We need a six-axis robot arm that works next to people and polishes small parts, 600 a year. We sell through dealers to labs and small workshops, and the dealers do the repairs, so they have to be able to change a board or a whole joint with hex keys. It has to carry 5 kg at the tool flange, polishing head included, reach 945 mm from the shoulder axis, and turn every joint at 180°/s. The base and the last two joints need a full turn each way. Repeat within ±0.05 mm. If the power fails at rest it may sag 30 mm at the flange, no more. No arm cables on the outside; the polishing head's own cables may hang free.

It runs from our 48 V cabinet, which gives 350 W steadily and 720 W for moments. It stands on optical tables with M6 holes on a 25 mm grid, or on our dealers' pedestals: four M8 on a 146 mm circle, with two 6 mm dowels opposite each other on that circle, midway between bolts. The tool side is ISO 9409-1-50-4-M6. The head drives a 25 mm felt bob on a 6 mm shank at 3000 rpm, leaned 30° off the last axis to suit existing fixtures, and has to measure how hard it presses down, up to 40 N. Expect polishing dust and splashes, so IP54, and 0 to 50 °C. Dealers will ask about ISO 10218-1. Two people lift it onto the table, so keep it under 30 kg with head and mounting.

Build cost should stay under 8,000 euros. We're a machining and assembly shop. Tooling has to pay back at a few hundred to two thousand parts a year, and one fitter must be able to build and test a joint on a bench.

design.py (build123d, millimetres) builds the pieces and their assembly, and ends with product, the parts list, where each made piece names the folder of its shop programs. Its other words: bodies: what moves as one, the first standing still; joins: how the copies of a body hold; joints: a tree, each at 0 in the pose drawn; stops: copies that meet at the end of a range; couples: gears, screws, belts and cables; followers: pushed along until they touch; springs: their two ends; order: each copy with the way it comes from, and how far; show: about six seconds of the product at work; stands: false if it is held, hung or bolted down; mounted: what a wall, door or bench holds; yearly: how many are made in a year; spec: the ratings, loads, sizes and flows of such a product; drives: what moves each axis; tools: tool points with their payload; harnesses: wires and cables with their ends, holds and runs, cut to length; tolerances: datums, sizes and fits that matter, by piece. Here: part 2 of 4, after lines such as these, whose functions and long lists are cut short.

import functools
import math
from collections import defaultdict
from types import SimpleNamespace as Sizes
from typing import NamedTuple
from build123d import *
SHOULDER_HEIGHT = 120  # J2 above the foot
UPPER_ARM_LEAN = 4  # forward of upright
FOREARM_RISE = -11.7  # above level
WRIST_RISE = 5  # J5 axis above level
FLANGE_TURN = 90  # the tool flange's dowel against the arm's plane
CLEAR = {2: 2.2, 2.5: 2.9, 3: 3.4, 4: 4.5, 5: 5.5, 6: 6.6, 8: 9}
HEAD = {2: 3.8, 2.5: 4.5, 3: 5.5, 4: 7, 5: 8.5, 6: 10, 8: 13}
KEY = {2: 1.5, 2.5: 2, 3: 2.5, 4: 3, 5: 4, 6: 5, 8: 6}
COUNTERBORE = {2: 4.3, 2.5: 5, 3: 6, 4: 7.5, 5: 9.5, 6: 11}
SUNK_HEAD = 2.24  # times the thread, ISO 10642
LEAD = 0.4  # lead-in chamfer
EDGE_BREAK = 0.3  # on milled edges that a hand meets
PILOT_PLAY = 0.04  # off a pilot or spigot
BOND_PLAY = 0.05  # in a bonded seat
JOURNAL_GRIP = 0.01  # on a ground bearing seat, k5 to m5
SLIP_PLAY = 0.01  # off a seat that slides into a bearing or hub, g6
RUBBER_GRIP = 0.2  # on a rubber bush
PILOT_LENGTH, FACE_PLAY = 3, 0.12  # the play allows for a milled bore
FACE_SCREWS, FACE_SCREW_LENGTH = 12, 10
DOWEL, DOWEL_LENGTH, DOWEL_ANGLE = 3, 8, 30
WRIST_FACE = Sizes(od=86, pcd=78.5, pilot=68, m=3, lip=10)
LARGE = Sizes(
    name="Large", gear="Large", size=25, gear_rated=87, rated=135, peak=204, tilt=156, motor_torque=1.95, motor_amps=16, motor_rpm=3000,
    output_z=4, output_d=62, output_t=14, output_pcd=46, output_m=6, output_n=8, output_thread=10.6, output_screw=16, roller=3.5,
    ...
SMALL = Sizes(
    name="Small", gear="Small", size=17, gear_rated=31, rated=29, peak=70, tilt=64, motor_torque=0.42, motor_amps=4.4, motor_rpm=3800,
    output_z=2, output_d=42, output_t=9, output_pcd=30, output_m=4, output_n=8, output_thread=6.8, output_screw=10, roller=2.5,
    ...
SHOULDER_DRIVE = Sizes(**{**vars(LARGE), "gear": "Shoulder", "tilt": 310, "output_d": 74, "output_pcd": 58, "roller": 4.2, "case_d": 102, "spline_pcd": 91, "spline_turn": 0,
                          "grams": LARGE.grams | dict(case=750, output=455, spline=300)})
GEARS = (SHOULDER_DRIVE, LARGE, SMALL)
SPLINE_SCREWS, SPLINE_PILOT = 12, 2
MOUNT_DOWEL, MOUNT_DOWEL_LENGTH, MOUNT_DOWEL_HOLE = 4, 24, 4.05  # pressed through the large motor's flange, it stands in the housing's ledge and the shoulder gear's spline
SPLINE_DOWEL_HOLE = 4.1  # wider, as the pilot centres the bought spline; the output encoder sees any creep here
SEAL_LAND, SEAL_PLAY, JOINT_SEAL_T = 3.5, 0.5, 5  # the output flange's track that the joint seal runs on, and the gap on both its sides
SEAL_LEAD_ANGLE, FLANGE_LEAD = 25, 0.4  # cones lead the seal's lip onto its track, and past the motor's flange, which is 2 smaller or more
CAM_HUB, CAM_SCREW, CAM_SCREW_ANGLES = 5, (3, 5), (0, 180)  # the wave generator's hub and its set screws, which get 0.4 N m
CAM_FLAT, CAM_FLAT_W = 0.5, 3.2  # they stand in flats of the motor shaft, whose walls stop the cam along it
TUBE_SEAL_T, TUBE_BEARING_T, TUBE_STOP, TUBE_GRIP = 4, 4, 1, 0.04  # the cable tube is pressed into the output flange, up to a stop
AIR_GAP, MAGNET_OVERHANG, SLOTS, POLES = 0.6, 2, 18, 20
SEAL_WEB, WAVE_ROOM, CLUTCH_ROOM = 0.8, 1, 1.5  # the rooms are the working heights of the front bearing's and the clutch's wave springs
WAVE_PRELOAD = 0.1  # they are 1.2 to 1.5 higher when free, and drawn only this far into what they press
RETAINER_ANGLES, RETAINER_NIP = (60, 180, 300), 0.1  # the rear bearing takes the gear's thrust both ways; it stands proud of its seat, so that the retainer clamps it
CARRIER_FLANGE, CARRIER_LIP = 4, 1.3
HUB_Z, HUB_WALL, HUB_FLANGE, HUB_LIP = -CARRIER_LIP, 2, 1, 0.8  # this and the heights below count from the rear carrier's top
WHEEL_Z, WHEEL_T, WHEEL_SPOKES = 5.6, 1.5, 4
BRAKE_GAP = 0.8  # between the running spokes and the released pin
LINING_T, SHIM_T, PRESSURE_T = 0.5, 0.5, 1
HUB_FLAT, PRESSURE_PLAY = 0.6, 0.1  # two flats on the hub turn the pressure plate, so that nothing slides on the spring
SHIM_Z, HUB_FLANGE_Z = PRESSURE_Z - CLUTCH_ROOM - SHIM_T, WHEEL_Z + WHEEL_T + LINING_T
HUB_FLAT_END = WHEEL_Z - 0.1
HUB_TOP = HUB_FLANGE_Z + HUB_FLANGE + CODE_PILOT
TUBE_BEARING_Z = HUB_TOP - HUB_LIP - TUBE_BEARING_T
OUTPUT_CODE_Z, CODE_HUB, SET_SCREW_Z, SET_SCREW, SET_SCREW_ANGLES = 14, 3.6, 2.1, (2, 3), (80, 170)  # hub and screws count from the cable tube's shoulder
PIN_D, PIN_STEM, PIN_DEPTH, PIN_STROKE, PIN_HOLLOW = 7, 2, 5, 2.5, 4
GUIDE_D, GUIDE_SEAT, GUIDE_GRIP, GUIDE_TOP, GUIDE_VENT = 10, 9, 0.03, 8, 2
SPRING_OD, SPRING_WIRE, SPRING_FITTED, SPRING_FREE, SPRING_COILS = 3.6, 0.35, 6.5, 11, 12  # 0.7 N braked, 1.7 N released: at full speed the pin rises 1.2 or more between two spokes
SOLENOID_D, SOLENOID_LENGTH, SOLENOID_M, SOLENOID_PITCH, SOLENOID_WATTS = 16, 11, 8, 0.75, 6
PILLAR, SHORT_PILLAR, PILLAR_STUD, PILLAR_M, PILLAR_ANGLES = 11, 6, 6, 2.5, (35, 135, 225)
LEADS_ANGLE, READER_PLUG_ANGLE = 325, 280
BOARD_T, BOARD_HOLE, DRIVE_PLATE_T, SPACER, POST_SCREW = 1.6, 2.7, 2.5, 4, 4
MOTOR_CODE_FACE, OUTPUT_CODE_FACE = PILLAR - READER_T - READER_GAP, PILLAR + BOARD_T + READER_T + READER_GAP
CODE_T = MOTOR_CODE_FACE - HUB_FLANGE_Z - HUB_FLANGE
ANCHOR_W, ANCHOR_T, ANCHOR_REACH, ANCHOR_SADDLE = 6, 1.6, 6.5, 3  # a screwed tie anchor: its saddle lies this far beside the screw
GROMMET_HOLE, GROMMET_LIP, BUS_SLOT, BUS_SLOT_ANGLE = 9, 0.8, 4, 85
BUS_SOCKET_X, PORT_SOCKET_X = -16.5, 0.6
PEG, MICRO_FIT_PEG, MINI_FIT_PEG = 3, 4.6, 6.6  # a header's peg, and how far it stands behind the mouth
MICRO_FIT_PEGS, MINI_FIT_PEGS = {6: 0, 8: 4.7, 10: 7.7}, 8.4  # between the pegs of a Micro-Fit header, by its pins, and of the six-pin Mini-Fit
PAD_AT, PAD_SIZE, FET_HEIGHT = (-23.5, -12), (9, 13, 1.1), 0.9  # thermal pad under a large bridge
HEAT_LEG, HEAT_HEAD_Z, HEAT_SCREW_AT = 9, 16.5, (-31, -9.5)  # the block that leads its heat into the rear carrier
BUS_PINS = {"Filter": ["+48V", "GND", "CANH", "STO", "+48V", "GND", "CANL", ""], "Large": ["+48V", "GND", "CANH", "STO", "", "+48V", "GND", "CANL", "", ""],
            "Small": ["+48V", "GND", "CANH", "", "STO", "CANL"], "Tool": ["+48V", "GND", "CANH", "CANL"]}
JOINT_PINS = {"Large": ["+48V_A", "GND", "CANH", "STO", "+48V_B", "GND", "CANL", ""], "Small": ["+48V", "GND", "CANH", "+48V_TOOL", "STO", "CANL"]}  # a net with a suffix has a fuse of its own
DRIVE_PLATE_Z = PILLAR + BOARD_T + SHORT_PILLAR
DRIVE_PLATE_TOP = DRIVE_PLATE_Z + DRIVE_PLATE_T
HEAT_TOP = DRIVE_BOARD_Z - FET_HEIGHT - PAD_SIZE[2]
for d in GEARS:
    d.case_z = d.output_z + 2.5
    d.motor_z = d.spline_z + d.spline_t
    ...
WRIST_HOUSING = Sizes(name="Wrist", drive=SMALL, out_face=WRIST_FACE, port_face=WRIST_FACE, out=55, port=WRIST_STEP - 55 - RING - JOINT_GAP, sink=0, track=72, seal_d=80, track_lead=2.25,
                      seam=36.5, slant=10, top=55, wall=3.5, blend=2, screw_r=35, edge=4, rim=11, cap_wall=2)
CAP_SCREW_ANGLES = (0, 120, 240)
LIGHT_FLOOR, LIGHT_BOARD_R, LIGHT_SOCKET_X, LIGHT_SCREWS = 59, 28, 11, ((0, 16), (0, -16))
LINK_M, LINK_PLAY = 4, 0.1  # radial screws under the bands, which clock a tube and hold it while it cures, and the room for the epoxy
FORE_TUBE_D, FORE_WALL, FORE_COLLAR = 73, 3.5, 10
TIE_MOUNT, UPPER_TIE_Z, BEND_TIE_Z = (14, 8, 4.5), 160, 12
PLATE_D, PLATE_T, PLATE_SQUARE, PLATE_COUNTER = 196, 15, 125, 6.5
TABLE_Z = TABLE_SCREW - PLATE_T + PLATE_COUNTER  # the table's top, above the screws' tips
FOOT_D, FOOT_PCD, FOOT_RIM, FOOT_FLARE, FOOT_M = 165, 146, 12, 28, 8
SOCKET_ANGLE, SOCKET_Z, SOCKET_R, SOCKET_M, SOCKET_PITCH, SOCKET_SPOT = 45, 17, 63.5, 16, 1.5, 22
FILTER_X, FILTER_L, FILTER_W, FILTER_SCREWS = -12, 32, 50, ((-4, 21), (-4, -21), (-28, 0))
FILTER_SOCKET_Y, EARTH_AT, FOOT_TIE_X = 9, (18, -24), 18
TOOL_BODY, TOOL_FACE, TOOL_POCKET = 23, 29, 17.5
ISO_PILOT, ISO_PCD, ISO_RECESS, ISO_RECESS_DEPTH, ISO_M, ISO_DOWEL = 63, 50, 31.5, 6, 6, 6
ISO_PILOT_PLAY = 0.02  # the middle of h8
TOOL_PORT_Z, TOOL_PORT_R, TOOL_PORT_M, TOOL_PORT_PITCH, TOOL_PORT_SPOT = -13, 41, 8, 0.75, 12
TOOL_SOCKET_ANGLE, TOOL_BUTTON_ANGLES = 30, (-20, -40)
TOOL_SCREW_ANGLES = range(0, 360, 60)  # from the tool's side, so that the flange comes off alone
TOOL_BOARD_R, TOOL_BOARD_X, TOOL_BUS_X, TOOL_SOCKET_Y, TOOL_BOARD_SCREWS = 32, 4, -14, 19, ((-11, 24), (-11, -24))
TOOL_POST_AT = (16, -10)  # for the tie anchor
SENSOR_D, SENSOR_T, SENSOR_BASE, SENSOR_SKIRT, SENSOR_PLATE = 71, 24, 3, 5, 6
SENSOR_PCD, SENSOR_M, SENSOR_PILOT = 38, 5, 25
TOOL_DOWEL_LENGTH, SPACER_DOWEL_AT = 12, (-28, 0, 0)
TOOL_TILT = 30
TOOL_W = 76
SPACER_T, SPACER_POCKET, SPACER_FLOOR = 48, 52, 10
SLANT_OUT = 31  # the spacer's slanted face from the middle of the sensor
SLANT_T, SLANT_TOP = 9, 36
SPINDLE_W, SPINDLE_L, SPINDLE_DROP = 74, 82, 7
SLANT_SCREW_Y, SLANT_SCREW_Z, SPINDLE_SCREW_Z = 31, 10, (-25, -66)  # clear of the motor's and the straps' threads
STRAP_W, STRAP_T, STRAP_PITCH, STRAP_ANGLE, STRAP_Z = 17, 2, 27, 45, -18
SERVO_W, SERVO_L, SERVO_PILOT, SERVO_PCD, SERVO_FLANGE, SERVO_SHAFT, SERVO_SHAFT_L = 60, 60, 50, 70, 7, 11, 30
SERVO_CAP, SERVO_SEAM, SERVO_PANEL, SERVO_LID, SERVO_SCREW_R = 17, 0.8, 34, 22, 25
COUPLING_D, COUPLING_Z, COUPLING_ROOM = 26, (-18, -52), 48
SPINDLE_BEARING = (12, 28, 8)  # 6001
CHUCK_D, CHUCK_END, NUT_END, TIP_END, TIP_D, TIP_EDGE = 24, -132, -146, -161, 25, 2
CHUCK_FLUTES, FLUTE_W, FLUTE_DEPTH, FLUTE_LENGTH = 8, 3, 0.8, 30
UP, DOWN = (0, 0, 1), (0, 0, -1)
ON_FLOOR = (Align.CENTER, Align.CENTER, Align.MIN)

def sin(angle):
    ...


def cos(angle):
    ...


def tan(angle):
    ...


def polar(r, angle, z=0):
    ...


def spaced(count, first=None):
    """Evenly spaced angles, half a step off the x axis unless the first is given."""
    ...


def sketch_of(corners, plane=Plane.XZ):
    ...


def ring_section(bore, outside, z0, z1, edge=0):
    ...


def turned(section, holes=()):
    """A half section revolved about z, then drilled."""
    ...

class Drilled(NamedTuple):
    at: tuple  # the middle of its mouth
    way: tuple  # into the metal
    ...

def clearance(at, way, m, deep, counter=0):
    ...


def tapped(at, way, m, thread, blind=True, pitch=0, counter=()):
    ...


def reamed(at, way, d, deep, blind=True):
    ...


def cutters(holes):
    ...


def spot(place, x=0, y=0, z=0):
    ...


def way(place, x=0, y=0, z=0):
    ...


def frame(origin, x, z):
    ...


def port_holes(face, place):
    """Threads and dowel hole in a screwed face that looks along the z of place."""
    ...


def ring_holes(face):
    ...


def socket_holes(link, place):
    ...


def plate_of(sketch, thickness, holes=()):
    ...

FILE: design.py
def tool_flange_section():
    r, bore, pilot = WRIST_FACE.od / 2, WRIST_FACE.pilot / 2, (ISO_PILOT - ISO_PILOT_PLAY) / 2
    return [(0, ISO_RECESS_DEPTH - TOOL_FACE), (ISO_RECESS / 2, ISO_RECESS_DEPTH - TOOL_FACE), (ISO_RECESS / 2, -TOOL_FACE, 0.5), (pilot, -TOOL_FACE, 0.5), (pilot, -TOOL_BODY),
            (r, -TOOL_BODY, 1), (r, 0, LEAD), (bore, 0, LEAD), (bore, -TOOL_POCKET, -1), (0, -TOOL_POCKET)]


TOOL_SCREWS = [clearance(polar(WRIST_FACE.pcd / 2, a, -TOOL_BODY), UP, WRIST_FACE.m, TOOL_BODY, 3.5) for a in TOOL_SCREW_ANGLES]


def tool_flange_holes():
    r = WRIST_FACE.od / 2
    return [*TOOL_SCREWS, port_holes(WRIST_FACE, Location())[-1],
            *(tapped((x, y, -TOOL_POCKET), DOWN, PILLAR_M, 6.5) for x, y in (*TOOL_BOARD_SCREWS, TOOL_POST_AT)),
            *(tapped(polar(ISO_PCD / 2, a, -TOOL_FACE), UP, ISO_M, 8) for a in spaced(4)),
            reamed((ISO_PCD / 2, 0, -TOOL_FACE), UP, ISO_DOWEL, TOOL_DOWEL_LENGTH / 2 + 1),
            *(tapped(polar(r, a, TOOL_PORT_Z), polar(-1, a), TOOL_PORT_M, r - WRIST_FACE.pilot / 2 + 0.5, False, TOOL_PORT_PITCH, (TOOL_PORT_SPOT, r - TOOL_PORT_R))
              for a in (TOOL_SOCKET_ANGLE, *TOOL_BUTTON_ANGLES))]


def make_tool_flange():
    return turned(tool_flange_section(), tool_flange_holes())


# ================================================================ polishing tool
SPINDLE_PLACE = Rot(0, TOOL_TILT, 0) * Pos(SLANT_OUT + SLANT_T + SPINDLE_W / 2, 0, -SPINDLE_DROP)  # the motor's seat; z runs up the spindle
SLANT_BACK = -SPINDLE_W / 2 - SLANT_T
STRAP_SCREWS = [(SLANT_BACK + SLANT_T / 2 + k * STRAP_PITCH * cos(STRAP_ANGLE), STRAP_Z - k * STRAP_PITCH * sin(STRAP_ANGLE)) for k in range(4)]
SIDES = (-1, 1)


def tool_spacer_holes():
    return [*(clearance(polar(SENSOR_PCD / 2, a), DOWN, SENSOR_M, SPACER_FLOOR) for a in spaced(4, 0)), reamed(SPACER_DOWEL_AT, DOWN, ISO_DOWEL, TOOL_DOWEL_LENGTH / 2 + 1),
            *(tapped(spot(SPINDLE_PLACE, SLANT_BACK, side * SLANT_SCREW_Y, z), way(SPINDLE_PLACE, x=-1), 5, 10) for side in SIDES for z in (SLANT_SCREW_Z, SPINDLE_SCREW_Z[0]))]


def make_tool_spacer():
    with BuildPart() as spacer:
        with BuildSketch():
            Circle(TOOL_W / 2)
            Rectangle(TOOL_W / 2, TOOL_W, align=(Align.MIN, Align.CENTER))
        extrude(amount=-SPACER_T)
        revolve(sketch_of(ring_section(0, SPACER_POCKET, -SPACER_T, -SPACER_FLOOR)), Axis.Z, mode=Mode.SUBTRACT)
        under, *_, top = spacer.edges().group_by(Axis.Z)
        chamfer(under + top, EDGE_BREAK)
        split(bisect_by=Plane(spot(SPINDLE_PLACE, SLANT_BACK), z_dir=way(SPINDLE_PLACE, x=1)), keep=Keep.BOTTOM)
        chamfer(spacer.edges().filter_by(Axis((0, 0, 0), way(SPINDLE_PLACE, z=1))), EDGE_BREAK)
        revolve(sketch_of([(0, 0), ((SENSOR_PILOT - PILOT_PLAY) / 2, 0), ((SENSOR_PILOT - PILOT_PLAY) / 2, 2, LEAD), (0, 2)]), Axis.Z)
        add(cutters(tool_spacer_holes()), mode=Mode.SUBTRACT)
    return spacer.part


def slant_plate_holes():
    """The plate lies flat: x runs up the spindle, and its top face carries the spindle housing."""
    return [hole for y in (-SLANT_SCREW_Y, SLANT_SCREW_Y) for hole in (
        clearance((SLANT_SCREW_Z, y, SLANT_T), DOWN, 5, SLANT_T, 5), clearance((SPINDLE_SCREW_Z[0], y, SLANT_T), DOWN, 5, SLANT_T),
        tapped((SPINDLE_SCREW_Z[1], y, SLANT_T), DOWN, 5, SLANT_T, False))] + [
        tapped((STRAP_Z, side * TOOL_W / 2, SLANT_T / 2), (0, -side, 0), 4, 7.5) for side in SIDES]


def make_slant_plate():
    with BuildPart() as plate:
        with Locations(((SLANT_TOP - SPINDLE_L) / 2, 0)):
            Box(SLANT_TOP + SPINDLE_L, TOOL_W, SLANT_T, align=ON_FLOOR)
        chamfer(plate.edges(), EDGE_BREAK)
        add(cutters(slant_plate_holes()), mode=Mode.SUBTRACT)
    return plate.part


def spindle_bores():
    """Diameter, top and bottom of each step of the bore."""
    _, seat, wide = SPINDLE_BEARING
    upper = COUPLING_Z[1]
    return [(SERVO_PILOT + PILOT_PLAY, 0, -4), (COUPLING_ROOM, -4, upper), (seat, upper, upper - wide), (seat - 3, upper - wide, wide - SPINDLE_L), (seat, wide - SPINDLE_L, -SPINDLE_L)]


def spindle_housing_holes():
    return [*(tapped(polar(SERVO_PCD / 2, a), DOWN, 4, 10.5) for a in spaced(4)),
            *(clearance((SPINDLE_W / 2, side * SLANT_SCREW_Y, z), (-1, 0, 0), 5, SPINDLE_W, sunk) for side in SIDES for z, sunk in zip(SPINDLE_SCREW_Z, (31, 22))),
            *(tapped((x, side * TOOL_W / 2, z), (0, -side, 0), 4, 7.5) for side in SIDES for x, z in STRAP_SCREWS[1:]),
            *(Drilled((SPINDLE_W / 2, 9, z), (-1, 0, 0), 8, SPINDLE_W / 2 - 18) for z in (COUPLING_Z[0] - 5, COUPLING_Z[1] + 7))]  # for the coupling's key


def make_spindle_housing():
    with BuildPart() as block:
        Box(SPINDLE_W, TOOL_W, SPINDLE_L, align=(Align.CENTER, Align.CENTER, Align.MAX))
        chamfer(block.edges(), EDGE_BREAK)
        for bore, top, bottom in spindle_bores():
            with Locations((0, 0, bottom)):
                Cylinder(bore / 2, top - bottom, align=ON_FLOOR, mode=Mode.SUBTRACT)
        add(cutters(spindle_housing_holes()), mode=Mode.SUBTRACT)
        chamfer(block.faces().sort_by(Axis.X)[-1].edges().filter_by(GeomType.CIRCLE), EDGE_BREAK)
    return block.part


def side_strap_sketch():
    with BuildSketch() as flat:
        RectangleRounded(3 * STRAP_PITCH + STRAP_W, STRAP_W, 5)
        with GridLocations(STRAP_PITCH, 0, 4, 1):
            Circle(CLEAR[4] / 2 + 0.15, mode=Mode.SUBTRACT)
    return flat.sketch


def make_side_strap():
    return plate_of(side_strap_sketch(), STRAP_T)


SENSOR_HEAD_Z = SENSOR_T - 5.5
SENSOR_SCREWS = [Drilled(polar(ISO_PCD / 2, a), UP, CLEAR[ISO_M], SENSOR_T, counter=(COUNTERBORE[ISO_M], SENSOR_HEAD_Z)) for a in spaced(4)]
SENSOR_THREADS = [tapped(polar(SENSOR_PCD / 2, a), UP, SENSOR_M, 8) for a in spaced(4, 0)]
SENSOR_DOWELS = [Drilled(at, into, ISO_DOWEL + 0.02, TOOL_DOWEL_LENGTH / 2 + 1, True) for at, into in ((polar(ISO_PCD / 2, FLANGE_TURN, SENSOR_T), DOWN), (SPACER_DOWEL_AT, UP))]
SENSOR_PLUG = frame((-SENSOR_D / 2 - 3, 0, 16), (0, 1, 0), (-1, 0, 0))
SENSOR_PLUG_L, SENSOR_NUT_L, SENSOR_NUT_D, SENSOR_NUT_BORE = 30, 11, 11, 8


def make_force_sensor():
    r, top = SENSOR_D / 2, SENSOR_T - SENSOR_BASE
    with BuildPart() as sensor:
        revolve(sketch_of([(0, 2.5), (SENSOR_PILOT / 2, 2.5), (SENSOR_PILOT / 2, 0), (r - 2, 0), (r - 2, 1), (r, 1), (r, SENSOR_PLATE), (r - 3, SENSOR_PLATE), (r - 3, SENSOR_PLATE + 1),
                           (r, SENSOR_PLATE + 1), (r, top), (0, top)]), Axis.Z)
        with Locations(SENSOR_PLUG * Pos(0, 0, -2.5)):
            Cylinder(4.5, 5)
        add(cutters(SENSOR_SCREWS + SENSOR_THREADS + SENSOR_DOWELS), mode=Mode.SUBTRACT)
    return sensor.part


def make_force_sensor_base():
    r, low, high = SENSOR_D / 2 + 1, SENSOR_T - SENSOR_BASE, SENSOR_T + SENSOR_SKIRT
    return turned([(0, low), (r, low), (r, high), (ISO_PILOT / 2, high, LEAD), (ISO_PILOT / 2, SENSOR_T), (0, SENSOR_T)], SENSOR_SCREWS + SENSOR_DOWELS[:1])


def make_sensor_plug():
    core, grip = SENSOR_NUT_BORE / 2, SENSOR_NUT_L + 1
    return turned([(0, 0), (core, 0), (core, grip), (5.5, grip, 0.5), (5.5, 22), (3.5, SENSOR_PLUG_L), (0, SENSOR_PLUG_L)])


def make_sensor_plug_nut():
    with BuildPart() as nut:
        revolve(sketch_of(ring_section(SENSOR_NUT_BORE, SENSOR_NUT_D, 0, SENSOR_NUT_L, 0.5)), Axis.Z)
        with Locations((0, 0, SENSOR_NUT_L / 2)):
            with PolarLocations(SENSOR_NUT_D / 2, 18, 10):
                Box(0.8, 0.8, SENSOR_NUT_L - 4, mode=Mode.SUBTRACT)  # knurl
    return nut.part


def make_spindle_motor():
    seam = SERVO_L - SERVO_CAP
    with BuildPart() as motor:
        for low, high, width, corner in ((0, SERVO_FLANGE, SERVO_W, 3), (SERVO_FLANGE, seam - SERVO_SEAM, SERVO_W, 6), (seam - SERVO_SEAM, seam, SERVO_W - 3, 7), (seam, SERVO_L, SERVO_W, 7)):
            with BuildSketch(Plane.XY.offset(low)) as section:
                Rectangle(width, width)
                chamfer(section.vertices(), corner)
            extrude(amount=high - low)
        chamfer(motor.faces().sort_by(Axis.Z)[-1].edges(), 2)
        with Locations((0, 0, SERVO_FLANGE)):
            with PolarLocations(SERVO_W / 2, 4):
                Box(1.6, SERVO_PANEL, seam - SERVO_FLANGE, align=ON_FLOOR, mode=Mode.SUBTRACT)  # leaves a rib at each corner
        with Locations((0, 0, SERVO_L)):
            Cylinder(SERVO_LID / 2, 1.6, mode=Mode.SUBTRACT)  # the encoder's round lid
        with BuildSketch(Plane.XY.offset(SERVO_L)):  # the end cap's sunk screws
            with PolarLocations(SERVO_SCREW_R, 4, 45):
                Circle(COUNTERBORE[3] / 2)
                Circle(HEAD[2.5] / 2, mode=Mode.SUBTRACT)
                RegularPolygon(KEY[2.5] / 2, 6, major_radius=False)
        extrude(amount=-1.5, mode=Mode.SUBTRACT)
        with Locations(*[polar(SERVO_PCD / 2 + 2, a, SERVO_FLANGE) for a in spaced(4)]):
            Cylinder(6.2, SERVO_L, align=ON_FLOOR, mode=Mode.SUBTRACT)  # room for the key
        with Locations((-SERVO_W / 2 - 5, 0, SERVO_L - 12)):
            Box(12, 26, 20)  # terminal box
        with Locations((0, 0, -3)):
            Cylinder(SERVO_PILOT / 2, 3, align=ON_FLOOR)
            Cylinder(SERVO_SHAFT / 2 + 0.03, SERVO_L - 5, align=ON_FLOOR, mode=Mode.SUBTRACT)
        add(cutters([clearance(polar(SERVO_PCD / 2, a), UP, 4, SERVO_FLANGE) for a in spaced(4)]), mode=Mode.SUBTRACT)
    return motor.part


def make_spindle_motor_shaft():
    return turned(ring_section(0, SERVO_SHAFT, -SERVO_SHAFT_L, SERVO_L - 8.2, 0.5))


def make_spindle_coupling():
    (top, low), r, shank = COUPLING_Z, COUPLING_D / 2, SPINDLE_BEARING[0] / 2
    return turned([(shank, low), (shank + 2, low), (shank + 2, low + 1), (r, low + 1, 0.5), (r, low + 12), (r - 2, low + 12), (r - 2, top - 11), (r, top - 11), (r, top, 0.5),
                   (SERVO_SHAFT / 2, top), (SERVO_SHAFT / 2, low + 15), (shank, low + 15)])


def make_collet_chuck():
    r, shank, top = CHUCK_D / 2, SPINDLE_BEARING[0] / 2, COUPLING_Z[1] + 13
    with BuildPart() as chuck:
        revolve(sketch_of([(0, top), (0, CHUCK_END + 4), (3.8, CHUCK_END + 4), (5.5, NUT_END + 2), (8, NUT_END + 2), (8, CHUCK_END), (r, CHUCK_END, 1), (r, -SPINDLE_L - 2, 1),
                           (shank + 2, -SPINDLE_L - 2), (shank + 2, -SPINDLE_L), (shank, -SPINDLE_L), (shank, top, 0.5)]), Axis.Z)
        with Locations(*[(side * r, 0, CHUCK_END + 10) for side in SIDES]):
            Box(3, CHUCK_D, 10, mode=Mode.SUBTRACT)  # spanner flats
        with Locations((0, 0, -SPINDLE_L - 3 - FLUTE_LENGTH / 2)):
            with PolarLocations(r, CHUCK_FLUTES):
                Box(2 * FLUTE_DEPTH, FLUTE_W, FLUTE_LENGTH + 2, mode=Mode.SUBTRACT)  # grip flutes
    return chuck.part


def make_collet_nut():
    r = CHUCK_D / 2
    return turned([(3, NUT_END), (r - 1.5, NUT_END), (r + 0.5, NUT_END + 6), (r + 0.5, CHUCK_END, 0.5), (8, CHUCK_END), (8, NUT_END + 2), (3, NUT_END + 2)])


def make_spring_collet():
    """Drawn closed a little past the shank that it grips."""
    with BuildPart() as collet:
        revolve(sketch_of([(2.95, NUT_END + 2), (5.5, NUT_END + 2), (3.8, CHUCK_END + 4), (2.95, CHUCK_END + 4)]), Axis.Z)
        with Locations((0, 0, NUT_END)):
            with PolarLocations(0, 3, 30, 180):
                Box(12, 0.5, CHUCK_END + 1 - NUT_END, align=ON_FLOOR, mode=Mode.SUBTRACT)
    return collet.part


def make_polishing_tip():
    r = TIP_D / 2
    return turned([(0, TIP_END), (r, TIP_END, -TIP_EDGE), (r, NUT_END, -1), (3, NUT_END), (3, CHUCK_END - 1), (0, CHUCK_END - 1)])


# ================================================================ drive module: made pieces
def motor_housing_section(d):
    flange, can, lip, pilot = (d.flange_d - PILOT_PLAY) / 2, d.can_d / 2, d.motor_z - SPLINE_PILOT, (d.spline_d + PILOT_PLAY) / 2
    bore, rim, seat, web = (d.stator_d + BOND_PLAY) / 2, d.stator_d / 2 - d.rim + 0.8, d.bearing_d / 2, d.motor_z + d.seal_t
    return [(d.seal_d / 2, d.motor_z, LEAD), (pilot, d.motor_z), (pilot, lip, 0.3), (flange, lip, 0.3), (flange, d.flange_top - round(FLANGE_LEAD / tan(SEAL_LEAD_ANGLE), 1)),
            (flange - FLANGE_LEAD, d.flange_top), (can, d.flange_top), (can, d.can_top, 0.3),
            (bore, d.can_top, 0.3), (bore, d.stack_z), (rim, d.stack_z), (rim, d.floor, -0.5), (seat, d.floor, LEAD), (seat, web + SEAL_WEB),
            (d.seal_d / 2 - 0.8, web + SEAL_WEB), (d.seal_d / 2 - 0.8, web), (d.seal_d / 2, web)]


def motor_housing_holes(d):
    """The large housing has the threads for both large gear units."""
    return [*(tapped(polar(gear.spline_pcd / 2, a, gear.spline_face), UP, d.m, d.motor_z + 1.5 * d.m + 1.5 - gear.spline_face)
              for gear in GEARS if gear.name == d.name for a in spaced(SPLINE_SCREWS, gear.spline_turn)),
            *(tapped(polar(d.mount_pcd / 2, a, d.motor_z - SPLINE_PILOT), UP, d.m, d.flange_t + SPLINE_PILOT, False) for a in spaced(d.mount_n)),
            *(reamed(polar(d.mount_pcd / 2, a, d.motor_z - SPLINE_PILOT), UP, MOUNT_DOWEL, d.flange_t + SPLINE_PILOT, False) for a in d.dowel_angles),
            *(tapped(polar(d.carrier_pcd / 2, a, d.can_top), DOWN, d.carrier_m, d.carrier_screw - CARRIER_FLANGE + 1) for a in spaced(4, 0))]


def make_large_motor_housing():
    return turned(motor_housing_section(LARGE), motor_housing_holes(LARGE))


def make_small_motor_housing():
    return turned(motor_housing_section(SMALL), motor_housing_holes(SMALL))


def motor_shaft_section(d):
    seat, journal, shoulder, rotor = (d.seat_d + d.press) / 2, (d.shaft_d + JOURNAL_GRIP) / 2, d.shaft_d / 2 + 1.2, (d.rotor_bore - BOND_PLAY) / 2
    front, collar, end = d.front_bearing_z + d.bearing_t, d.stack_z - MAGNET_OVERHANG, d.top + TUBE_BEARING_Z - 0.3
    rear, bore, hub = collar + d.stack + 2 * MAGNET_OVERHANG, d.shaft_bore / 2, d.top + HUB_Z - 0.3  # the brake hub seats on the bearing's inner ring
    return [(bore, d.shaft_z, 0.3), (seat, d.shaft_z, LEAD), (seat, d.motor_z - 0.5), (journal, d.motor_z - 0.5, 0.2), (journal, front), (shoulder, front),
            (shoulder, collar - 1.2, -0.8), (rotor + 1.5, collar - 1.2), (rotor + 1.5, collar), (rotor, collar), (rotor, rear, 0.5), (shoulder, rear), (shoulder, d.rear_bearing_z),
            (journal, d.rear_bearing_z), (journal, hub, 0.2), (seat, hub), (seat, end, LEAD), (bore, end, 0.3)]


def with_flats(section, across, low, high):
    """A turned piece with two opposite flats, square to x."""
    with BuildPart() as piece:
        revolve(sketch_of(section, Plane.YZ), Axis.Z)
        with Locations((0, 0, low)):
            with PolarLocations(across, 2):
                Box(across, across, high - low, align=ON_FLOOR, mode=Mode.SUBTRACT)
    return piece.part


def motor_shaft_flats(d):
    return d.seat_d - 2 * CAM_FLAT, d.cam_screw_z - CAM_FLAT_W / 2, d.cam_screw_z + CAM_FLAT_W / 2


def make_large_motor_shaft():
    return with_flats(motor_shaft_section(LARGE), *motor_shaft_flats(LARGE))


def make_small_motor_shaft():
    return with_flats(motor_shaft_section(SMALL), *motor_shaft_flats(SMALL))


def rear_carrier_section(d):
    seat, spigot, lip = d.bearing_d / 2, d.stator_d / 2, d.top - CARRIER_LIP
    return [(seat, d.carrier_z, LEAD), (spigot, d.carrier_z, LEAD), (spigot, d.can_top), (d.can_d / 2, d.can_top, 0.2), (d.can_d / 2, d.top, 0.2), (seat - 2.7, d.top, 0.3), (seat - 2.7, lip), (seat, lip)]


def retainer_screws(d):
    return [clearance(polar(d.retainer_pcd / 2, a, d.top), DOWN, d.retainer_m, d.top - d.carrier_z, d.retainer_m + 0.3) for a in RETAINER_ANGLES]


def rear_carrier_holes(d):
    thick = d.top - d.carrier_z
    return [*(clearance(polar(d.carrier_pcd / 2, a, d.top), DOWN, d.carrier_m, CARRIER_FLANGE) for a in spaced(4, 0)),
            *(tapped(polar(d.pillar_r, a, d.top), DOWN, PILLAR_M, thick, False) for a in PILLAR_ANGLES),
            Drilled(polar(d.leads_r, LEADS_ANGLE, d.top), DOWN, d.leads_d, thick),
            reamed((d.pin_r, 0, d.top), DOWN, GUIDE_SEAT, thick, False), *retainer_screws(d),
            *([] if d is SMALL else [tapped((*HEAT_SCREW_AT, d.top), DOWN, 3, thick, False)])]


def make_large_rear_carrier():
    return turned(rear_carrier_section(LARGE), rear_carrier_holes(LARGE))


def make_small_rear_carrier():
    return turned(rear_carrier_section(SMALL), rear_carrier_holes(SMALL))


def bearing_retainer_sketch(d):
    with BuildSketch() as flat:
        Circle(d.retainer_d / 2)
        Circle(d.retainer_bore / 2, mode=Mode.SUBTRACT)
    return flat.sketch


def bearing_retainer_holes(d):
    return [tapped(polar(d.retainer_pcd / 2, a, d.retainer_t), DOWN, d.retainer_m, d.retainer_t, False) for a in RETAINER_ANGLES]


def make_large_bearing_retainer():
    return plate_of(bearing_retainer_sketch(LARGE), LARGE.retainer_t, bearing_retainer_holes(LARGE))


def make_small_bearing_retainer():
    return plate_of(bearing_retainer_sketch(SMALL), SMALL.retainer_t, bearing_retainer_holes(SMALL))


def brake_hub_section(d):
    """Behind the motor shaft's end it holds the cable tube's bearing."""
    r, groove, flange, seat = d.hub_d / 2, d.clip_groove / 2, HUB_FLANGE_Z, d.tube_bearing_d / 2  # groove to DIN 471
    return [(d.seat_d / 2, HUB_Z, 0.2), (r, HUB_Z, 0.2), (r, d.clip_z), (groove, d.clip_z), (groove, SHIM_Z + 0.1), (r, SHIM_Z + 0.1), (r, flange),
            (d.code_d / 2, flange), (d.code_d / 2, flange + HUB_FLANGE), (r, flange + HUB_FLANGE), (r, HUB_TOP, 0.3), (seat - 1, HUB_TOP),
            (seat - 1, HUB_TOP - HUB_LIP), (seat, HUB_TOP - HUB_LIP), (seat, TUBE_BEARING_Z, 0.2), (d.seat_d / 2, TUBE_BEARING_Z)]

def brake_hub_flats(d):
    return d.hub_d - 2 * HUB_FLAT, HUB_Z, HUB_FLAT_END


def make_large_brake_hub():
    return with_flats(brake_hub_section(LARGE), *brake_hub_flats(LARGE))


def make_small_brake_hub():
    return with_flats(brake_hub_section(SMALL), *brake_hub_flats(SMALL))


def pressure_plate_sketch(d):
    with BuildSketch() as bore:
        Circle(d.hub_d / 2 + 2 * PRESSURE_PLAY)
        Rectangle(brake_hub_flats(d)[0] + 2 * PRESSURE_PLAY, d.lining_d, mode=Mode.INTERSECT)
    with BuildSketch() as flat:
        Circle(d.lining_d / 2)
        add(bore.sketch, mode=Mode.SUBTRACT)
    return flat.sketch


def make_large_pressure_plate():
    return plate_of(pressure_plate_sketch(LARGE), PRESSURE_T)


def make_small_pressure_plate():
    return plate_of(pressure_plate_sketch(SMALL), PRESSURE_T)


def brake_wheel_sketch(d):
    tip = d.pin_r - PIN_STEM / 2 - BRAKE_GAP
    with BuildSketch() as flat:
        with Locations(Rot(0, 0, 180 / WHEEL_SPOKES)):
            Circle(d.wheel_root)
            with PolarLocations(tip, WHEEL_SPOKES):
                Rectangle(tip, d.spoke)
        Circle(tip, mode=Mode.INTERSECT)
        fillet([v for v in flat.vertices() if abs(math.hypot(v.X, v.Y) - d.wheel_root) < 0.01], 1.5)
        Circle(d.hub_d / 2 + 0.15, mode=Mode.SUBTRACT)
    return flat.sketch


def make_large_brake_wheel():
    return plate_of(brake_wheel_sketch(LARGE), WHEEL_T)


def make_small_brake_wheel():
    return plate_of(brake_wheel_sketch(SMALL), WHEEL_T)


PLUNGER_Z = DRIVE_PLATE_Z - 3


def brake_pin_section():
    """Drawn pressed down, as when the arm runs: only the thin stem stands beside the spokes. The shoulder is square, so that a spoke can't cam it down."""
    r, stem, low, shoulder, end = PIN_D / 2 - 0.06, PIN_STEM / 2, -PIN_DEPTH, WHEEL_Z - BRAKE_GAP, PLUNGER_Z
    return [(0, low + SPRING_FITTED), (PIN_HOLLOW / 2, low + SPRING_FITTED), (PIN_HOLLOW / 2, low), (r, low, 0.3), (r, shoulder), (stem, shoulder, -0.5), (stem, end, 0.3), (0, end)]


def make_brake_pin():
    return turned(brake_pin_section())


def pin_guide_section(d):
    seat, low = (GUIDE_SEAT + GUIDE_GRIP) / 2, d.carrier_z - d.top + 0.2
    return [(GUIDE_VENT / 2, low), (seat, low, LEAD), (seat, 0), (GUIDE_D / 2, 0), (GUIDE_D / 2, GUIDE_TOP, 0.3), (PIN_D / 2, GUIDE_TOP, 0.3), (PIN_D / 2, -PIN_DEPTH), (GUIDE_VENT / 2, -PIN_DEPTH)]


def pin_guide(d):
    """A steel cup that is open toward the wheel; its wall backs the brake pin at the height of the spokes."""
    with BuildPart() as guide:
        revolve(sketch_of(pin_guide_section(d)), Axis.Z)
        with Locations((-PIN_STEM / 2, 0, WHEEL_Z - BRAKE_GAP)):
            Box(GUIDE_D, 2 * GUIDE_D, GUIDE_TOP, align=(Align.MAX, Align.CENTER, Align.MIN), mode=Mode.SUBTRACT)
    return guide.part


def make_large_pin_guide():
    return pin_guide(LARGE)


def make_small_pin_guide():
    return pin_guide(SMALL)


def make_brake_spring():
    return turned(ring_section(SPRING_OD - 2 * SPRING_WIRE, SPRING_OD, 0, SPRING_FITTED))


def cable_tube_section(d):
    """From the front: the pressed seat, the seal's track, a cone that leads into the seal, the journal, and the encoder ring's seat."""
    bore, seat, track, journal, end = d.tube_bore / 2, (d.tube_seat + TUBE_GRIP) / 2, d.tube_d / 2, (d.journal_d - SLIP_PLAY) / 2, (d.code_seat - SLIP_PLAY) / 2
    stop, ring = d.output_z - TUBE_STOP, d.top + OUTPUT_CODE_Z
    return [(bore, -PILOT_LENGTH, 0.3), (seat, -PILOT_LENGTH, 0.3), (seat, stop, 0.3), (track, stop), (track, d.top), (journal, d.top + 3), (journal, ring, 0.2),
            (end, ring), (end, ring + CODE_HUB - 0.4, 0.2), (bore, ring + CODE_HUB - 0.4, 0.3)]


def make_large_cable_tube():
    return turned(cable_tube_section(LARGE))


def make_small_cable_tube():
    return turned(cable_tube_section(SMALL))


def board_screws(d):
    """Posts on two of the pillars carry the drive board; the large one has a third, in the drive plate."""
    return [polar(d.pillar_r, a)[:2] for a in PILLAR_ANGLES[1:]] + ([] if d is SMALL else [(2.5 - d.reader_r, 0)])


HEAT_X = [PAD_AT[0] - PAD_SIZE[0] / 2 - HEAT_LEG, PAD_AT[0] - PAD_SIZE[0] / 2, PAD_AT[0] + PAD_SIZE[0] / 2]  # the leg's back and front, and the head's front
HEAT_SCREW = clearance((*HEAT_SCREW_AT, HEAT_TOP), DOWN, 3, HEAT_TOP, 3.5)


def heat_block_section():
    rear, leg, head = HEAT_X
    return [(rear, 0), (leg, 0), (leg, HEAT_HEAD_Z), (head, HEAT_HEAD_Z), (head, HEAT_TOP), (rear, HEAT_TOP)]


def make_heat_block():
    with BuildPart() as block:
        extrude(sketch_of(heat_block_section(), Plane.XZ.offset(-PAD_AT[1])), PAD_SIZE[1] / 2, both=True)
        add(cutters([HEAT_SCREW]), mode=Mode.SUBTRACT)
    return block.part


def heat_block_room(front=HEAT_X[2], play=0.5):
    with BuildSketch() as notch:
        with Locations((front + play, PAD_AT[1])):
            RectangleRounded(LARGE.board_r, PAD_SIZE[1] + 2 * play, 1, align=(Align.MAX, Align.CENTER))
    return notch.sketch


def drive_plate_sketch(d):
    """No wider than the motor, so that the module passes the housing's neck with its brake on."""
    with BuildSketch() as flat:
        Circle(d.reader_r + 0.5)
        with Locations(polar(d.leads_r + 6, LEADS_ANGLE)):
            SlotCenterToCenter(12, d.leads_d + 2, rotation=LEADS_ANGLE, mode=Mode.SUBTRACT)
        with Locations(polar(d.reader_r, READER_PLUG_ANGLE)):
            RectangleRounded(14, 12, 2, rotation=READER_PLUG_ANGLE, mode=Mode.SUBTRACT)  # over the encoder plug's latch
        Circle(GROMMET_HOLE / 2, mode=Mode.SUBTRACT)
        Rectangle(d.board_r, BUS_SLOT, BUS_SLOT_ANGLE, (Align.MIN, Align.CENTER), Mode.SUBTRACT)  # the plate comes off the bus with its plug on
        if d is LARGE:
            add(heat_block_room(), mode=Mode.SUBTRACT)
        with Locations(*[polar(d.pillar_r, a) for a in PILLAR_ANGLES]):
            Circle(CLEAR[PILLAR_M] / 2, mode=Mode.SUBTRACT)
    return flat.sketch


def drive_plate_holes(d):
    return [*(tapped((x, y, DRIVE_PLATE_T), DOWN, PILLAR_M, DRIVE_PLATE_T, False) for x, y in board_screws(d)[2:]),
            tapped((d.pin_r, 0, DRIVE_PLATE_T), DOWN, SOLENOID_M, DRIVE_PLATE_T, False, SOLENOID_PITCH)]


def make_large_drive_plate():
    return plate_of(drive_plate_sketch(LARGE), DRIVE_PLATE_T, drive_plate_holes(LARGE))


def make_small_drive_plate():
    return plate_of(drive_plate_sketch(SMALL), DRIVE_PLATE_T, drive_plate_holes(SMALL))


# ================================================================ circuit boards
def drive_board_sketch(d):
    with BuildSketch() as flat:
        Circle(d.board_r)
        split(bisect_by=Plane.YZ, keep=Keep.BOTTOM)
        Circle(d.notch, mode=Mode.SUBTRACT)
        if d is SMALL:
            with Locations(*[polar(WRIST_HOUSING.screw_r + 2, a) for a in CAP_SCREW_ANGLES[1:]]):
                Circle(7, mode=Mode.SUBTRACT)
            with Locations((-MICRO_FIT_PEG, d.sockets["motor"])):
                Circle(PEG / 2, mode=Mode.SUBTRACT)
        for x, y, pins in ((BUS_SOCKET_X, 0, JOINT_PINS[d.name]), (PORT_SOCKET_X, d.sockets["port"], BUS_PINS[d.name])):
            with Locations((x - MICRO_FIT_PEG, y)):
                with GridLocations(0, MICRO_FIT_PEGS[len(pins)], 1, 1 if d is SMALL else 2):
                    Circle(PEG / 2, mode=Mode.SUBTRACT)
        with Locations(*board_screws(d)):
            Circle(BOARD_HOLE / 2, mode=Mode.SUBTRACT)
    return flat.sketch


def encoder_board_sketch(d):
    with BuildSketch() as flat:
        Circle(d.reader_r)
        Circle(d.journal_d / 2 + 1, mode=Mode.SUBTRACT)
        for r, angle, wide in ((d.leads_r, LEADS_ANGLE, d.leads_d + 2), (d.pin_r, 0, PIN_D + 1)):
            with Locations(polar(r + 6, angle)):
                SlotCenterToCenter(12, wide, rotation=angle, mode=Mode.SUBTRACT)
        if d is LARGE:
            add(heat_block_room(HEAT_X[1]), mode=Mode.SUBTRACT)
        with Locations(*[polar(d.pillar_r, a) for a in PILLAR_ANGLES]):
            Circle(BOARD_HOLE / 2, mode=Mode.SUBTRACT)
    return flat.sketch


def filter_board_sketch():
    with BuildSketch() as flat:
        RectangleRounded(FILTER_L, FILTER_W, 3, align=(Align.MAX, Align.CENTER))
        for at, pitch in (((-MICRO_FIT_PEG, FILTER_SOCKET_Y), MICRO_FIT_PEGS[len(BUS_PINS["Filter"])]), ((-MINI_FIT_PEG, -FILTER_SOCKET_Y), MINI_FIT_PEGS)):
            with Locations(at):
                with GridLocations(0, pitch, 1, 2):
                    Circle(PEG / 2, mode=Mode.SUBTRACT)
        with Locations(*FILTER_SCREWS):
            Circle(BOARD_HOLE / 2, mode=Mode.SUBTRACT)
    return flat.sketch


def tool_board_sketch():
    with BuildSketch() as flat:
        Circle(TOOL_BOARD_R)
        split(bisect_by=Plane.YZ.offset(TOOL_BOARD_X), keep=Keep.BOTTOM)
        with Locations(*TOOL_BOARD_SCREWS):
            Circle(BOARD_HOLE / 2, mode=Mode.SUBTRACT)
    return flat.sketch


def light_board_sketch():
    with BuildSketch() as flat:
        Circle(LIGHT_BOARD_R)
        with Locations(*LIGHT_SCREWS):
            Circle(BOARD_HOLE / 2, mode=Mode.SUBTRACT)
    return flat.sketch


def make_large_drive_board():
    return plate_of(drive_board_sketch(LARGE), BOARD_T)


def make_small_drive_board():
    return plate_of(drive_board_sketch(SMALL), BOARD_T)


def make_large_encoder_board():
    return plate_of(encoder_board_sketch(LARGE), BOARD_T)


def make_small_encoder_board():
    return plate_of(encoder_board_sketch(SMALL), BOARD_T)


def make_filter_board():
    return plate_of(filter_board_sketch(), BOARD_T)


def make_tool_board():
    return plate_of(tool_board_sketch(), BOARD_T)


def make_light_board():
    return plate_of(light_board_sketch(), BOARD_T)


# ================================================================ drive module: bought parts
def roller_z(d):
    return d.output_z + d.output_t - d.roller - 1


def spline_holes(d):
    return [clearance(polar(d.spline_pcd / 2, a, d.case_z), UP, d.m, d.motor_z - d.case_z, d.spline_head_z - d.case_z) for a in spaced(SPLINE_SCREWS, d.spline_turn)]


def output_threads(d):
    return [tapped(polar(d.output_pcd / 2, a, d.output_z), UP, d.output_m, d.output_thread) for a in spaced(d.output_n)]


def gear_case(d):
    """Outer ring of the crossed roller bearing; it reaches round the cup to the circular spline."""
    race, z, cup, step = d.output_d / 2 + 0.3, roller_z(d), (d.spline_pcd - CLEAR[d.m]) / 2 - 2.3, d.output_z + d.output_t
    return turned([(race, d.case_z), (d.case_d / 2, d.case_z, 0.5), (d.case_d / 2, d.spline_z, 0.3), (cup, d.spline_z), (cup, step), (race, step),
                   (race, z + d.roller - 0.25), (race + d.roller - 0.25, z), (race, z - d.roller + 0.25)], spline_holes(d))


def gear_output(d):
    """Inner ring with its crossed rollers."""
    r, z, bore, top = d.output_d / 2, roller_z(d), d.tube_d / 2 + 0.1, d.output_z + d.output_t
    return turned([(bore, d.output_z), (r, d.output_z, 0.5), (r, z - d.roller), (r + d.roller, z), (r, z + d.roller), (r, top), (bore, top)], output_threads(d))


def circular_spline(d):
    section, holes = ring_section(d.cup_d + 0.3, d.spline_d, d.spline_z, d.motor_z, 0.5), spline_holes(d)
    if d is SHOULDER_DRIVE:  # as wide as its bearing, with a pilot of the plain unit's size
        (bore, low), rim, pilot, end = section[0], d.case_d / 2, d.spline_d / 2, d.motor_z - 0.3
        section = [(bore, low), (rim, low, 0.5), (rim, d.spline_face, 0.5), (pilot, d.spline_face), (pilot, end, 0.3), (bore, end)]
        holes += [reamed(polar(d.mount_pcd / 2, a, low), UP, SPLINE_DOWEL_HOLE, d.spline_face - low, False) for a in d.dowel_angles]
    return turned(section, holes)


def flexspline(d):
    r, z, bore = d.cup_d / 2, d.output_z + d.output_t, d.tube_d / 2 + 0.5
    return turned([(bore, z), (d.boss_d / 2, z), (d.boss_d / 2, z + 1.5), (r, z + 1.5, -1.5), (r, d.motor_z - 0.5), (r - 0.6, d.motor_z - 0.5), (r - 0.6, z + 2.1, -0.9),
                   (d.boss_d / 2, z + 2.1), (d.boss_d / 2, z + 4), (bore, z + 4)])


def cam_threads(d):
    m, length = CAM_SCREW
    return [tapped(polar(d.seat_d / 2 - CAM_FLAT + length, a, d.cam_screw_z), polar(-1, a), m, length, False) for a in CAM_SCREW_ANGLES]


def wave_generator(d):
    r, low, high, boss = d.cup_d / 2 - 0.75, d.spline_z + 0.5, d.motor_z - 0.5, d.seat_d / 2 - CAM_FLAT + CAM_SCREW[1]
    cam, seal = 0.74 * r, d.tube_seal_d / 2  # the flexible ball bearing lies between the cam and the rim; the hub holds the set screws and the cable tube's seal
    hub = [(d.seat_d / 2, d.tube_seal_z + TUBE_SEAL_T), (seal, d.tube_seal_z + TUBE_SEAL_T), (seal, d.tube_seal_z, 0.3), (boss, d.tube_seal_z, 0.3), (boss, low)]
    return turned([*hub, (cam, low), (cam, low + 1), (r - 1.5, low + 1), (r - 1.5, low), (r, low, 0.3), (r, high), (r - 1.5, high), (r - 1.5, high - 1), (cam, high - 1),
                   (cam, high), (d.seat_d / 2, high)], cam_threads(d))


def stator(d):
    with BuildPart() as stack:
        with BuildSketch(Plane.XY.offset(d.stack_z)):
            Circle(d.stator_d / 2)
            Circle(d.gap_d / 2, mode=Mode.SUBTRACT)
            with PolarLocations(d.gap_d / 2, SLOTS):
                Rectangle(2.4, 1.2, mode=Mode.SUBTRACT)
        extrude(amount=d.stack)
    return stack.part


def windings(d):
    with BuildPart() as coils:
        for z in (d.stack_z - d.winding, d.stack_z + d.stack):
            revolve(sketch_of(ring_section(d.gap_d + 2.6, d.stator_d - 2 * d.rim, z, z + d.winding, 0.8)), Axis.Z)
        with Locations((0, 0, d.stack_z - d.winding), (0, 0, d.stack_z + d.stack + d.winding)):
            with PolarLocations((d.gap_d + d.stator_d) / 4, SLOTS, LEADS_ANGLE + 180 / SLOTS):
                Box(d.stator_d / 4, 1, 1.5 * d.winding, mode=Mode.SUBTRACT)
    return coils.part


def rotor(d):
    r = d.gap_d / 2 - AIR_GAP
    with BuildPart() as magnets:
        with BuildSketch(Plane.XY.offset(d.stack_z - MAGNET_OVERHANG)):
            Circle(r)
            Circle(d.rotor_bore / 2, mode=Mode.SUBTRACT)
            with PolarLocations(r, POLES):
                Rectangle(4, 0.8, mode=Mode.SUBTRACT)
        extrude(amount=d.stack + 2 * MAGNET_OVERHANG)
    return magnets.part


def ball_track(r, wide, play=0):
    return [(r, wide / 4 - play), (r + 0.8 - 9 * play, wide / 4 - play, -0.5), (r + 0.8 - 9 * play, 3 * wide / 4 + play, -0.5), (r, 3 * wide / 4 + play)]


def inner_ring(bore, outside, wide):
    r = bore / 2 + 0.16 * (outside - bore)
    return turned([(bore / 2, 0, 0.3), (r, 0), *ball_track(r, wide), (r, wide), (bore / 2, wide, 0.3)])


def outer_ring(bore, outside, wide):
    r = bore / 2 + 0.16 * (outside - bore) + 0.2
    return turned(ring_section(2 * r, outside, 0, wide, 0.3) + ball_track(r, wide, 0.02)[::-1])


def bearing_of(d):
    return d.shaft_d, d.bearing_d, d.bearing_t


def tube_bearing_of(d):
    return d.journal_d, d.tube_bearing_d, TUBE_BEARING_T


def lip_seal(shaft, bore, t):
    # drawn as fitted: free, its rubber skin is larger than the bore and its lip smaller than the shaft
    r, out = shaft / 2, bore / 2
    return turned([(r, 0.8), (r + 0.7, 0.5), (r + 1.2, t - 0.8), (out - 0.9, t - 0.8), (out - 0.9, 0), (out, 0), (out, t, LEAD), (r + 0.6, t), (r, 1.2)])


def joint_seal(h):
    """Its lip faces the joint's gap, to keep grit and splashes out."""
    return lip_seal(h.track, h.seal_d, JOINT_SEAL_T)


def washer(bore, outside, thickness):
    return turned(ring_section(bore, outside, 0, thickness))


def wave_washer(bore, outside, strip, room, waves=4):
    sections = []
    for angle in [*spaced(8 * waves, 0), 0]:
        low = (room + WAVE_PRELOAD - strip) * (1 + sin(waves * angle)) / 2
        sections.append(sketch_of(ring_section(bore, outside, low, low + strip), Plane.XZ.rotated((0, 0, angle))))
    with BuildPart() as spring:
        for first in (0, 4 * waves):
            loft(sections[first:first + 4 * waves + 1])
    return spring.part


def circlip(d):
    r, gap, lug = d.clip_groove / 2, 4, 1.5 * d.clip_w
    with BuildPart() as clip:
        with BuildSketch():
            with Locations((-0.2 * d.clip_w, 0)):
                Circle(r + 0.8 * d.clip_w)
            Rectangle(d.hub_d, 3 * gap, align=(Align.MIN, Align.CENTER))
            Circle(r + lug, mode=Mode.INTERSECT)
            Circle(r, mode=Mode.SUBTRACT)
            Rectangle(d.hub_d, gap, align=(Align.MIN, Align.CENTER), mode=Mode.SUBTRACT)
            with Locations(*[(r + 1.4, side * gap) for side in SIDES]):
                Circle(1, mode=Mode.SUBTRACT)
        extrude(amount=d.clip_t)
    return clip.part


def motor_code_ring(d):
    z = HUB_FLANGE_Z + HUB_FLANGE
    return turned(ring_section(d.hub_d + BOND_PLAY, d.code_d, z, z + CODE_T))


def set_screw_threads(d):
    m, length = SET_SCREW
    return [tapped(polar(d.code_seat / 2 + length, a, OUTPUT_CODE_Z + SET_SCREW_Z), polar(-1, a), m, length + 0.2, False) for a in SET_SCREW_ANGLES]


def output_code_ring(d):
    bore, hub, recess = d.code_seat / 2, d.code_seat / 2 + SET_SCREW[1], d.code_shim_d / 2 + 0.2
    z, seat, top = OUTPUT_CODE_FACE, OUTPUT_CODE_Z + SHIM_T, OUTPUT_CODE_Z + CODE_HUB
    return turned([(bore, seat), (recess, seat), (recess, z), (d.code_d / 2, z), (d.code_d / 2, z + CODE_T), (hub, z + CODE_T), (hub, top), (bore, top, LEAD)], set_screw_threads(d))


def make_brake_solenoid():
    r, nose, top = SOLENOID_D / 2, SOLENOID_M / 2, DRIVE_PLATE_TOP + SOLENOID_LENGTH
    stop = DRIVE_PLATE_TOP + 6 + PIN_STROKE
    return turned([(2.55, DRIVE_PLATE_Z), (nose, DRIVE_PLATE_Z, 0.3), (nose, DRIVE_PLATE_TOP), (r, DRIVE_PLATE_TOP), (r, top, 0.5), (1.55, top), (1.55, stop), (2.55, stop)])


def make_solenoid_plunger():
    """With the cap off, a finger on its head releases the brake."""
    step, top = DRIVE_PLATE_TOP + 6, DRIVE_PLATE_TOP + SOLENOID_LENGTH
    return turned([(0, PLUNGER_Z), (2.5, PLUNGER_Z), (2.5, step), (1.5, step), (1.5, top), (3, top), (3, top + 1, 0.3), (0, top + 1)])


def grommet(d):
    r, t = GROMMET_HOLE / 2, DRIVE_PLATE_T
    return turned([(d.grip_d / 2, -GROMMET_LIP), (r - 0.2, -GROMMET_LIP), (r + 0.5, 0), (r, 0), (r, t), (r + 1.2, t), (r + 1.2, t + GROMMET_LIP), (d.grip_d / 2, t + GROMMET_LIP, 1)])


def cable_bush(hole, wall, length):
    r, bore, rim = (hole + RUBBER_GRIP) / 2, hole / 2 - wall, 1.2
    return turned([(bore, -1, 0.5), (r + rim, -1), (r + rim, 0), (r, 0), (r, length), (bore, length)])


def standoff(length):
    with BuildPart() as pillar:
        with BuildSketch():
            RegularPolygon(2.5, 6, major_radius=False)
        extrude(amount=length)
        with Locations((0, 0, -PILLAR_STUD)):
            Cylinder(PILLAR_M / 2, PILLAR_STUD, align=ON_FLOOR)
        with Locations((0, 0, 1)):
            Cylinder(PILLAR_M / 2, length, align=ON_FLOOR, mode=Mode.SUBTRACT)
    return pillar.part


def make_tie_mount():
    # drawn with its bed of epoxy
    length, width, height = TIE_MOUNT
    with BuildPart() as mount:
        with BuildSketch(Plane.YZ):
            Circle(FORE_TUBE_D / 2 - FORE_WALL, align=(Align.CENTER, Align.MIN))
            Rectangle(width, height, align=(Align.CENTER, Align.MIN), mode=Mode.INTERSECT)
        extrude(amount=length / 2, both=True)
        with Locations((0, 0, height - 2)):
            Box(4, width, 1.5, mode=Mode.SUBTRACT)
    return mount.part


def make_tie_anchor():
    with BuildPart() as anchor:
        with BuildSketch():
            Circle(ANCHOR_W / 2)
            Rectangle(ANCHOR_W, ANCHOR_REACH, align=(Align.CENTER, Align.MIN))
            Circle(BOARD_HOLE / 2, mode=Mode.SUBTRACT)
        extrude(amount=ANCHOR_T)
        with Locations((0, ANCHOR_REACH)):
            Box(ANCHOR_W, 4, ANCHOR_SADDLE, align=ON_FLOOR)
            with Locations((0, 0, ANCHOR_SADDLE / 2)):
                Box(2.8, 7, 1.2, mode=Mode.SUBTRACT)  # the tie's way under the saddle
    return anchor.part


def make_thermal_pad():
    with BuildPart() as pad:
        Box(*PAD_SIZE, align=ON_FLOOR)
    return pad.part


def make_board_spacer():
    return turned(ring_section(BOARD_HOLE, 5, 0, SPACER))


# ================================================================ sockets, screws and pins
SOCKET_THREAD, BASE_PLUG_Z, BASE_PLUG_L, BASE_PLUG_D, BASE_PLUG_M = 9, 8, 52, 21, 17


def make_base_socket():
    r = BASE_PLUG_M / 2
    return turned([(0, -SOCKET_THREAD - 3), (6, -SOCKET_THREAD - 3), (6, -SOCKET_THREAD), (SOCKET_M / 2, -SOCKET_THREAD), (SOCKET_M / 2, 0), (10, 0), (10, 4, 0.5), (r, 4), (r, 16), (0, 16)])


def make_base_plug():
    r, nut = BASE_PLUG_M / 2, BASE_PLUG_D / 2
    return turned([(0, 8), (r, 8), (r, 0), (nut, 0, 0.5), (nut, 20, 0.5), (nut - 1.5, 20), (nut - 1.5, 21), (nut - 1, 21), (nut - 1, 40), (6, BASE_PLUG_L), (0, BASE_PLUG_L)])


def make_tool_socket():
    return turned([(0, -10), (3, -10), (3, -7), (TOOL_PORT_M / 2, -7), (TOOL_PORT_M / 2, 0), (5.5, 0), (5.5, 5, 0.5), (4, 5), (4, 1), (2.8, 1), (2.8, 4.5), (0, 4.5)])


def make_teach_button():
    return turned([(0, -10), (3, -10), (3, -7), (TOOL_PORT_M / 2, -7), (TOOL_PORT_M / 2, 0), (5.5, 0), (5.5, 1.8, 0.5), (3.2, 1.8), (3.2, 2.6, 0.3), (0, 2.6)])


def screw(standard, m, length):
    r, head = m / 2, HEAD.get(m, 4) / 2
    heads = {"ISO4762": [(r, 0), (head, 0), (head, m, m / 10), (0, m)], "ISO10642": [(r, r - SUNK_HEAD * r), (SUNK_HEAD * r, 0), (0, 0)],
             "ISO7380": [(r, 0), (0.95 * m, 0), (0.95 * m, 0.1 * m), (0.75 * m, 0.38 * m), (0.4 * m, 0.55 * m), (0, 0.55 * m)],
             "TAPPING": [(r, 0), (head, 0), (head, 1.6, 0.5), (0, 1.6)]}[standard]
    with BuildPart() as piece:
        revolve(sketch_of([(0, -length), (r, -length, 0.12 * m), *heads]), Axis.Z)
        with BuildSketch(Plane.XY.offset(heads[-1][1])):
            RegularPolygon(KEY[m] / 2 if standard == "ISO4762" else 0.31 * m, 6, major_radius=False)
        extrude(amount=-(0.55 if standard == "ISO4762" else 0.38) * m, mode=Mode.SUBTRACT)
    return piece.part


def set_screw(m, length):
    with BuildPart() as piece:
        revolve(sketch_of([(0, -length), (m / 2, -length, 0.12 * m), (m / 2, 0), (0, 0)]), Axis.Z)
        with BuildSketch():
            RegularPolygon(0.45, 6, major_radius=False)
        extrude(amount=-1.2, mode=Mode.SUBTRACT)
    return piece.part


def dowel(diameter, length):
    return turned(ring_section(0, diameter, 0, length, 0.3))


# ================================================================ where everything stands
places = defaultdict(list)  # piece: the place of each copy
bodies = defaultdict(list, base=[])
pieces, joins, joints, couples, followers, drives, springs, stops = {}, [], [], [], [], [], [], []


def put(piece, place, body):
    places[piece].append(place)
    bodies[body].append(copy := f"{piece}-{len(places[piece])}")
    return copy


def fasten(m, length, seats, body, standard="ISO4762"):
    """Screws on these seats, and their step of the order."""
    kind = {"ISO4762": "Cap screw", "ISO10642": "Countersunk screw", "ISO7380": "Button screw"}[standard]
    name = f"{kind} M{m}x{length}"
    pieces[name] = {"bought": f"{standard} M{m}x{length}", "finish": "stainless steel" if standard == "ISO7380" else "zinc steel" if m == FOOT_M else "blackened steel"}
    return step([put(name, seat, body) for seat in seats], seats[0], length + 15)


def step(copies, place, travel):
    """These come down the z of place, or up it if the travel is negative."""
    return {"put": copies if isinstance(copies, list) else [copies], "from": way(place, z=math.copysign(1, travel)), "travel": abs(travel)}


def group(name, steps):
    return {"group": name, "steps": steps}


def seats_of(place, holes, sunk=0):
    """The seat of a screw's head in each of these holes."""
    return [place * Plane(Vector(h.at) + Vector(h.way) * (h.counter[1] if h.counter else sunk), z_dir=-Vector(h.way)).location for h in holes]


def radial_screws(link, place, body):
    return [fasten(LINK_M, link.screw, [seat], body, "ISO10642") for seat in seats_of(place, socket_holes(link, Location()), 0.4)]


def band(piece, link, place, body):
    # a closed ring: it waits on its tube from before that is fitted, and is stretched over the screws at this step
    return {"put": [put(piece, place * Pos(0, 0, link.screw_z), body)], "in_place": "opened"}


def on_port(copy, face, port, body):
    """Dowel, ring and screws of a screwed face."""
    pin = put("Port dowel", port * Pos(polar(face.pcd / 2, DOWEL_ANGLE, -DOWEL_LENGTH / 2)), body)
    joins.append([pin, port_owner[spot(port)], "press"])
    length, holes = (25, TOOL_SCREWS) if port is FLANGE_PLACE else (FACE_SCREW_LENGTH, ring_holes(face)[:FACE_SCREWS])
    return [step(pin, port, 15), step(copy, port, 40), fasten(face.m, length, seats_of(port, holes), body) | {"travel": 160}]


def tie_anchor(place, body):
    """An anchor on the post that stands here: its steps of the order, and its hold on a bundle that runs along the x of place."""
    anchor = put("Tie anchor", place * Pos(0, 0, SPACER), body)
    return Sizes(steps=[step(anchor, place, 40), fasten(PILLAR_M, POST_SCREW, [place * Pos(0, 0, SPACER + ANCHOR_T)], body)],
                 hold={"tie": anchor, "at": spot(place, 0, ANCHOR_REACH, SPACER + ANCHOR_SADDLE + 2), "along": way(place, x=1)})


upper_way = Vector(sin(UPPER_ARM_LEAN), 0, cos(UPPER_ARM_LEAN))
fore_way = Vector(cos(FOREARM_RISE), 0, sin(FOREARM_RISE))
wrist_way = Vector(cos(WRIST_RISE), 0, sin(WRIST_RISE))
back = Vector(0, 1, 0)
centre_1 = Vector(0, 0, TABLE_Z + PLATE_T + SHOULDER_HEIGHT)
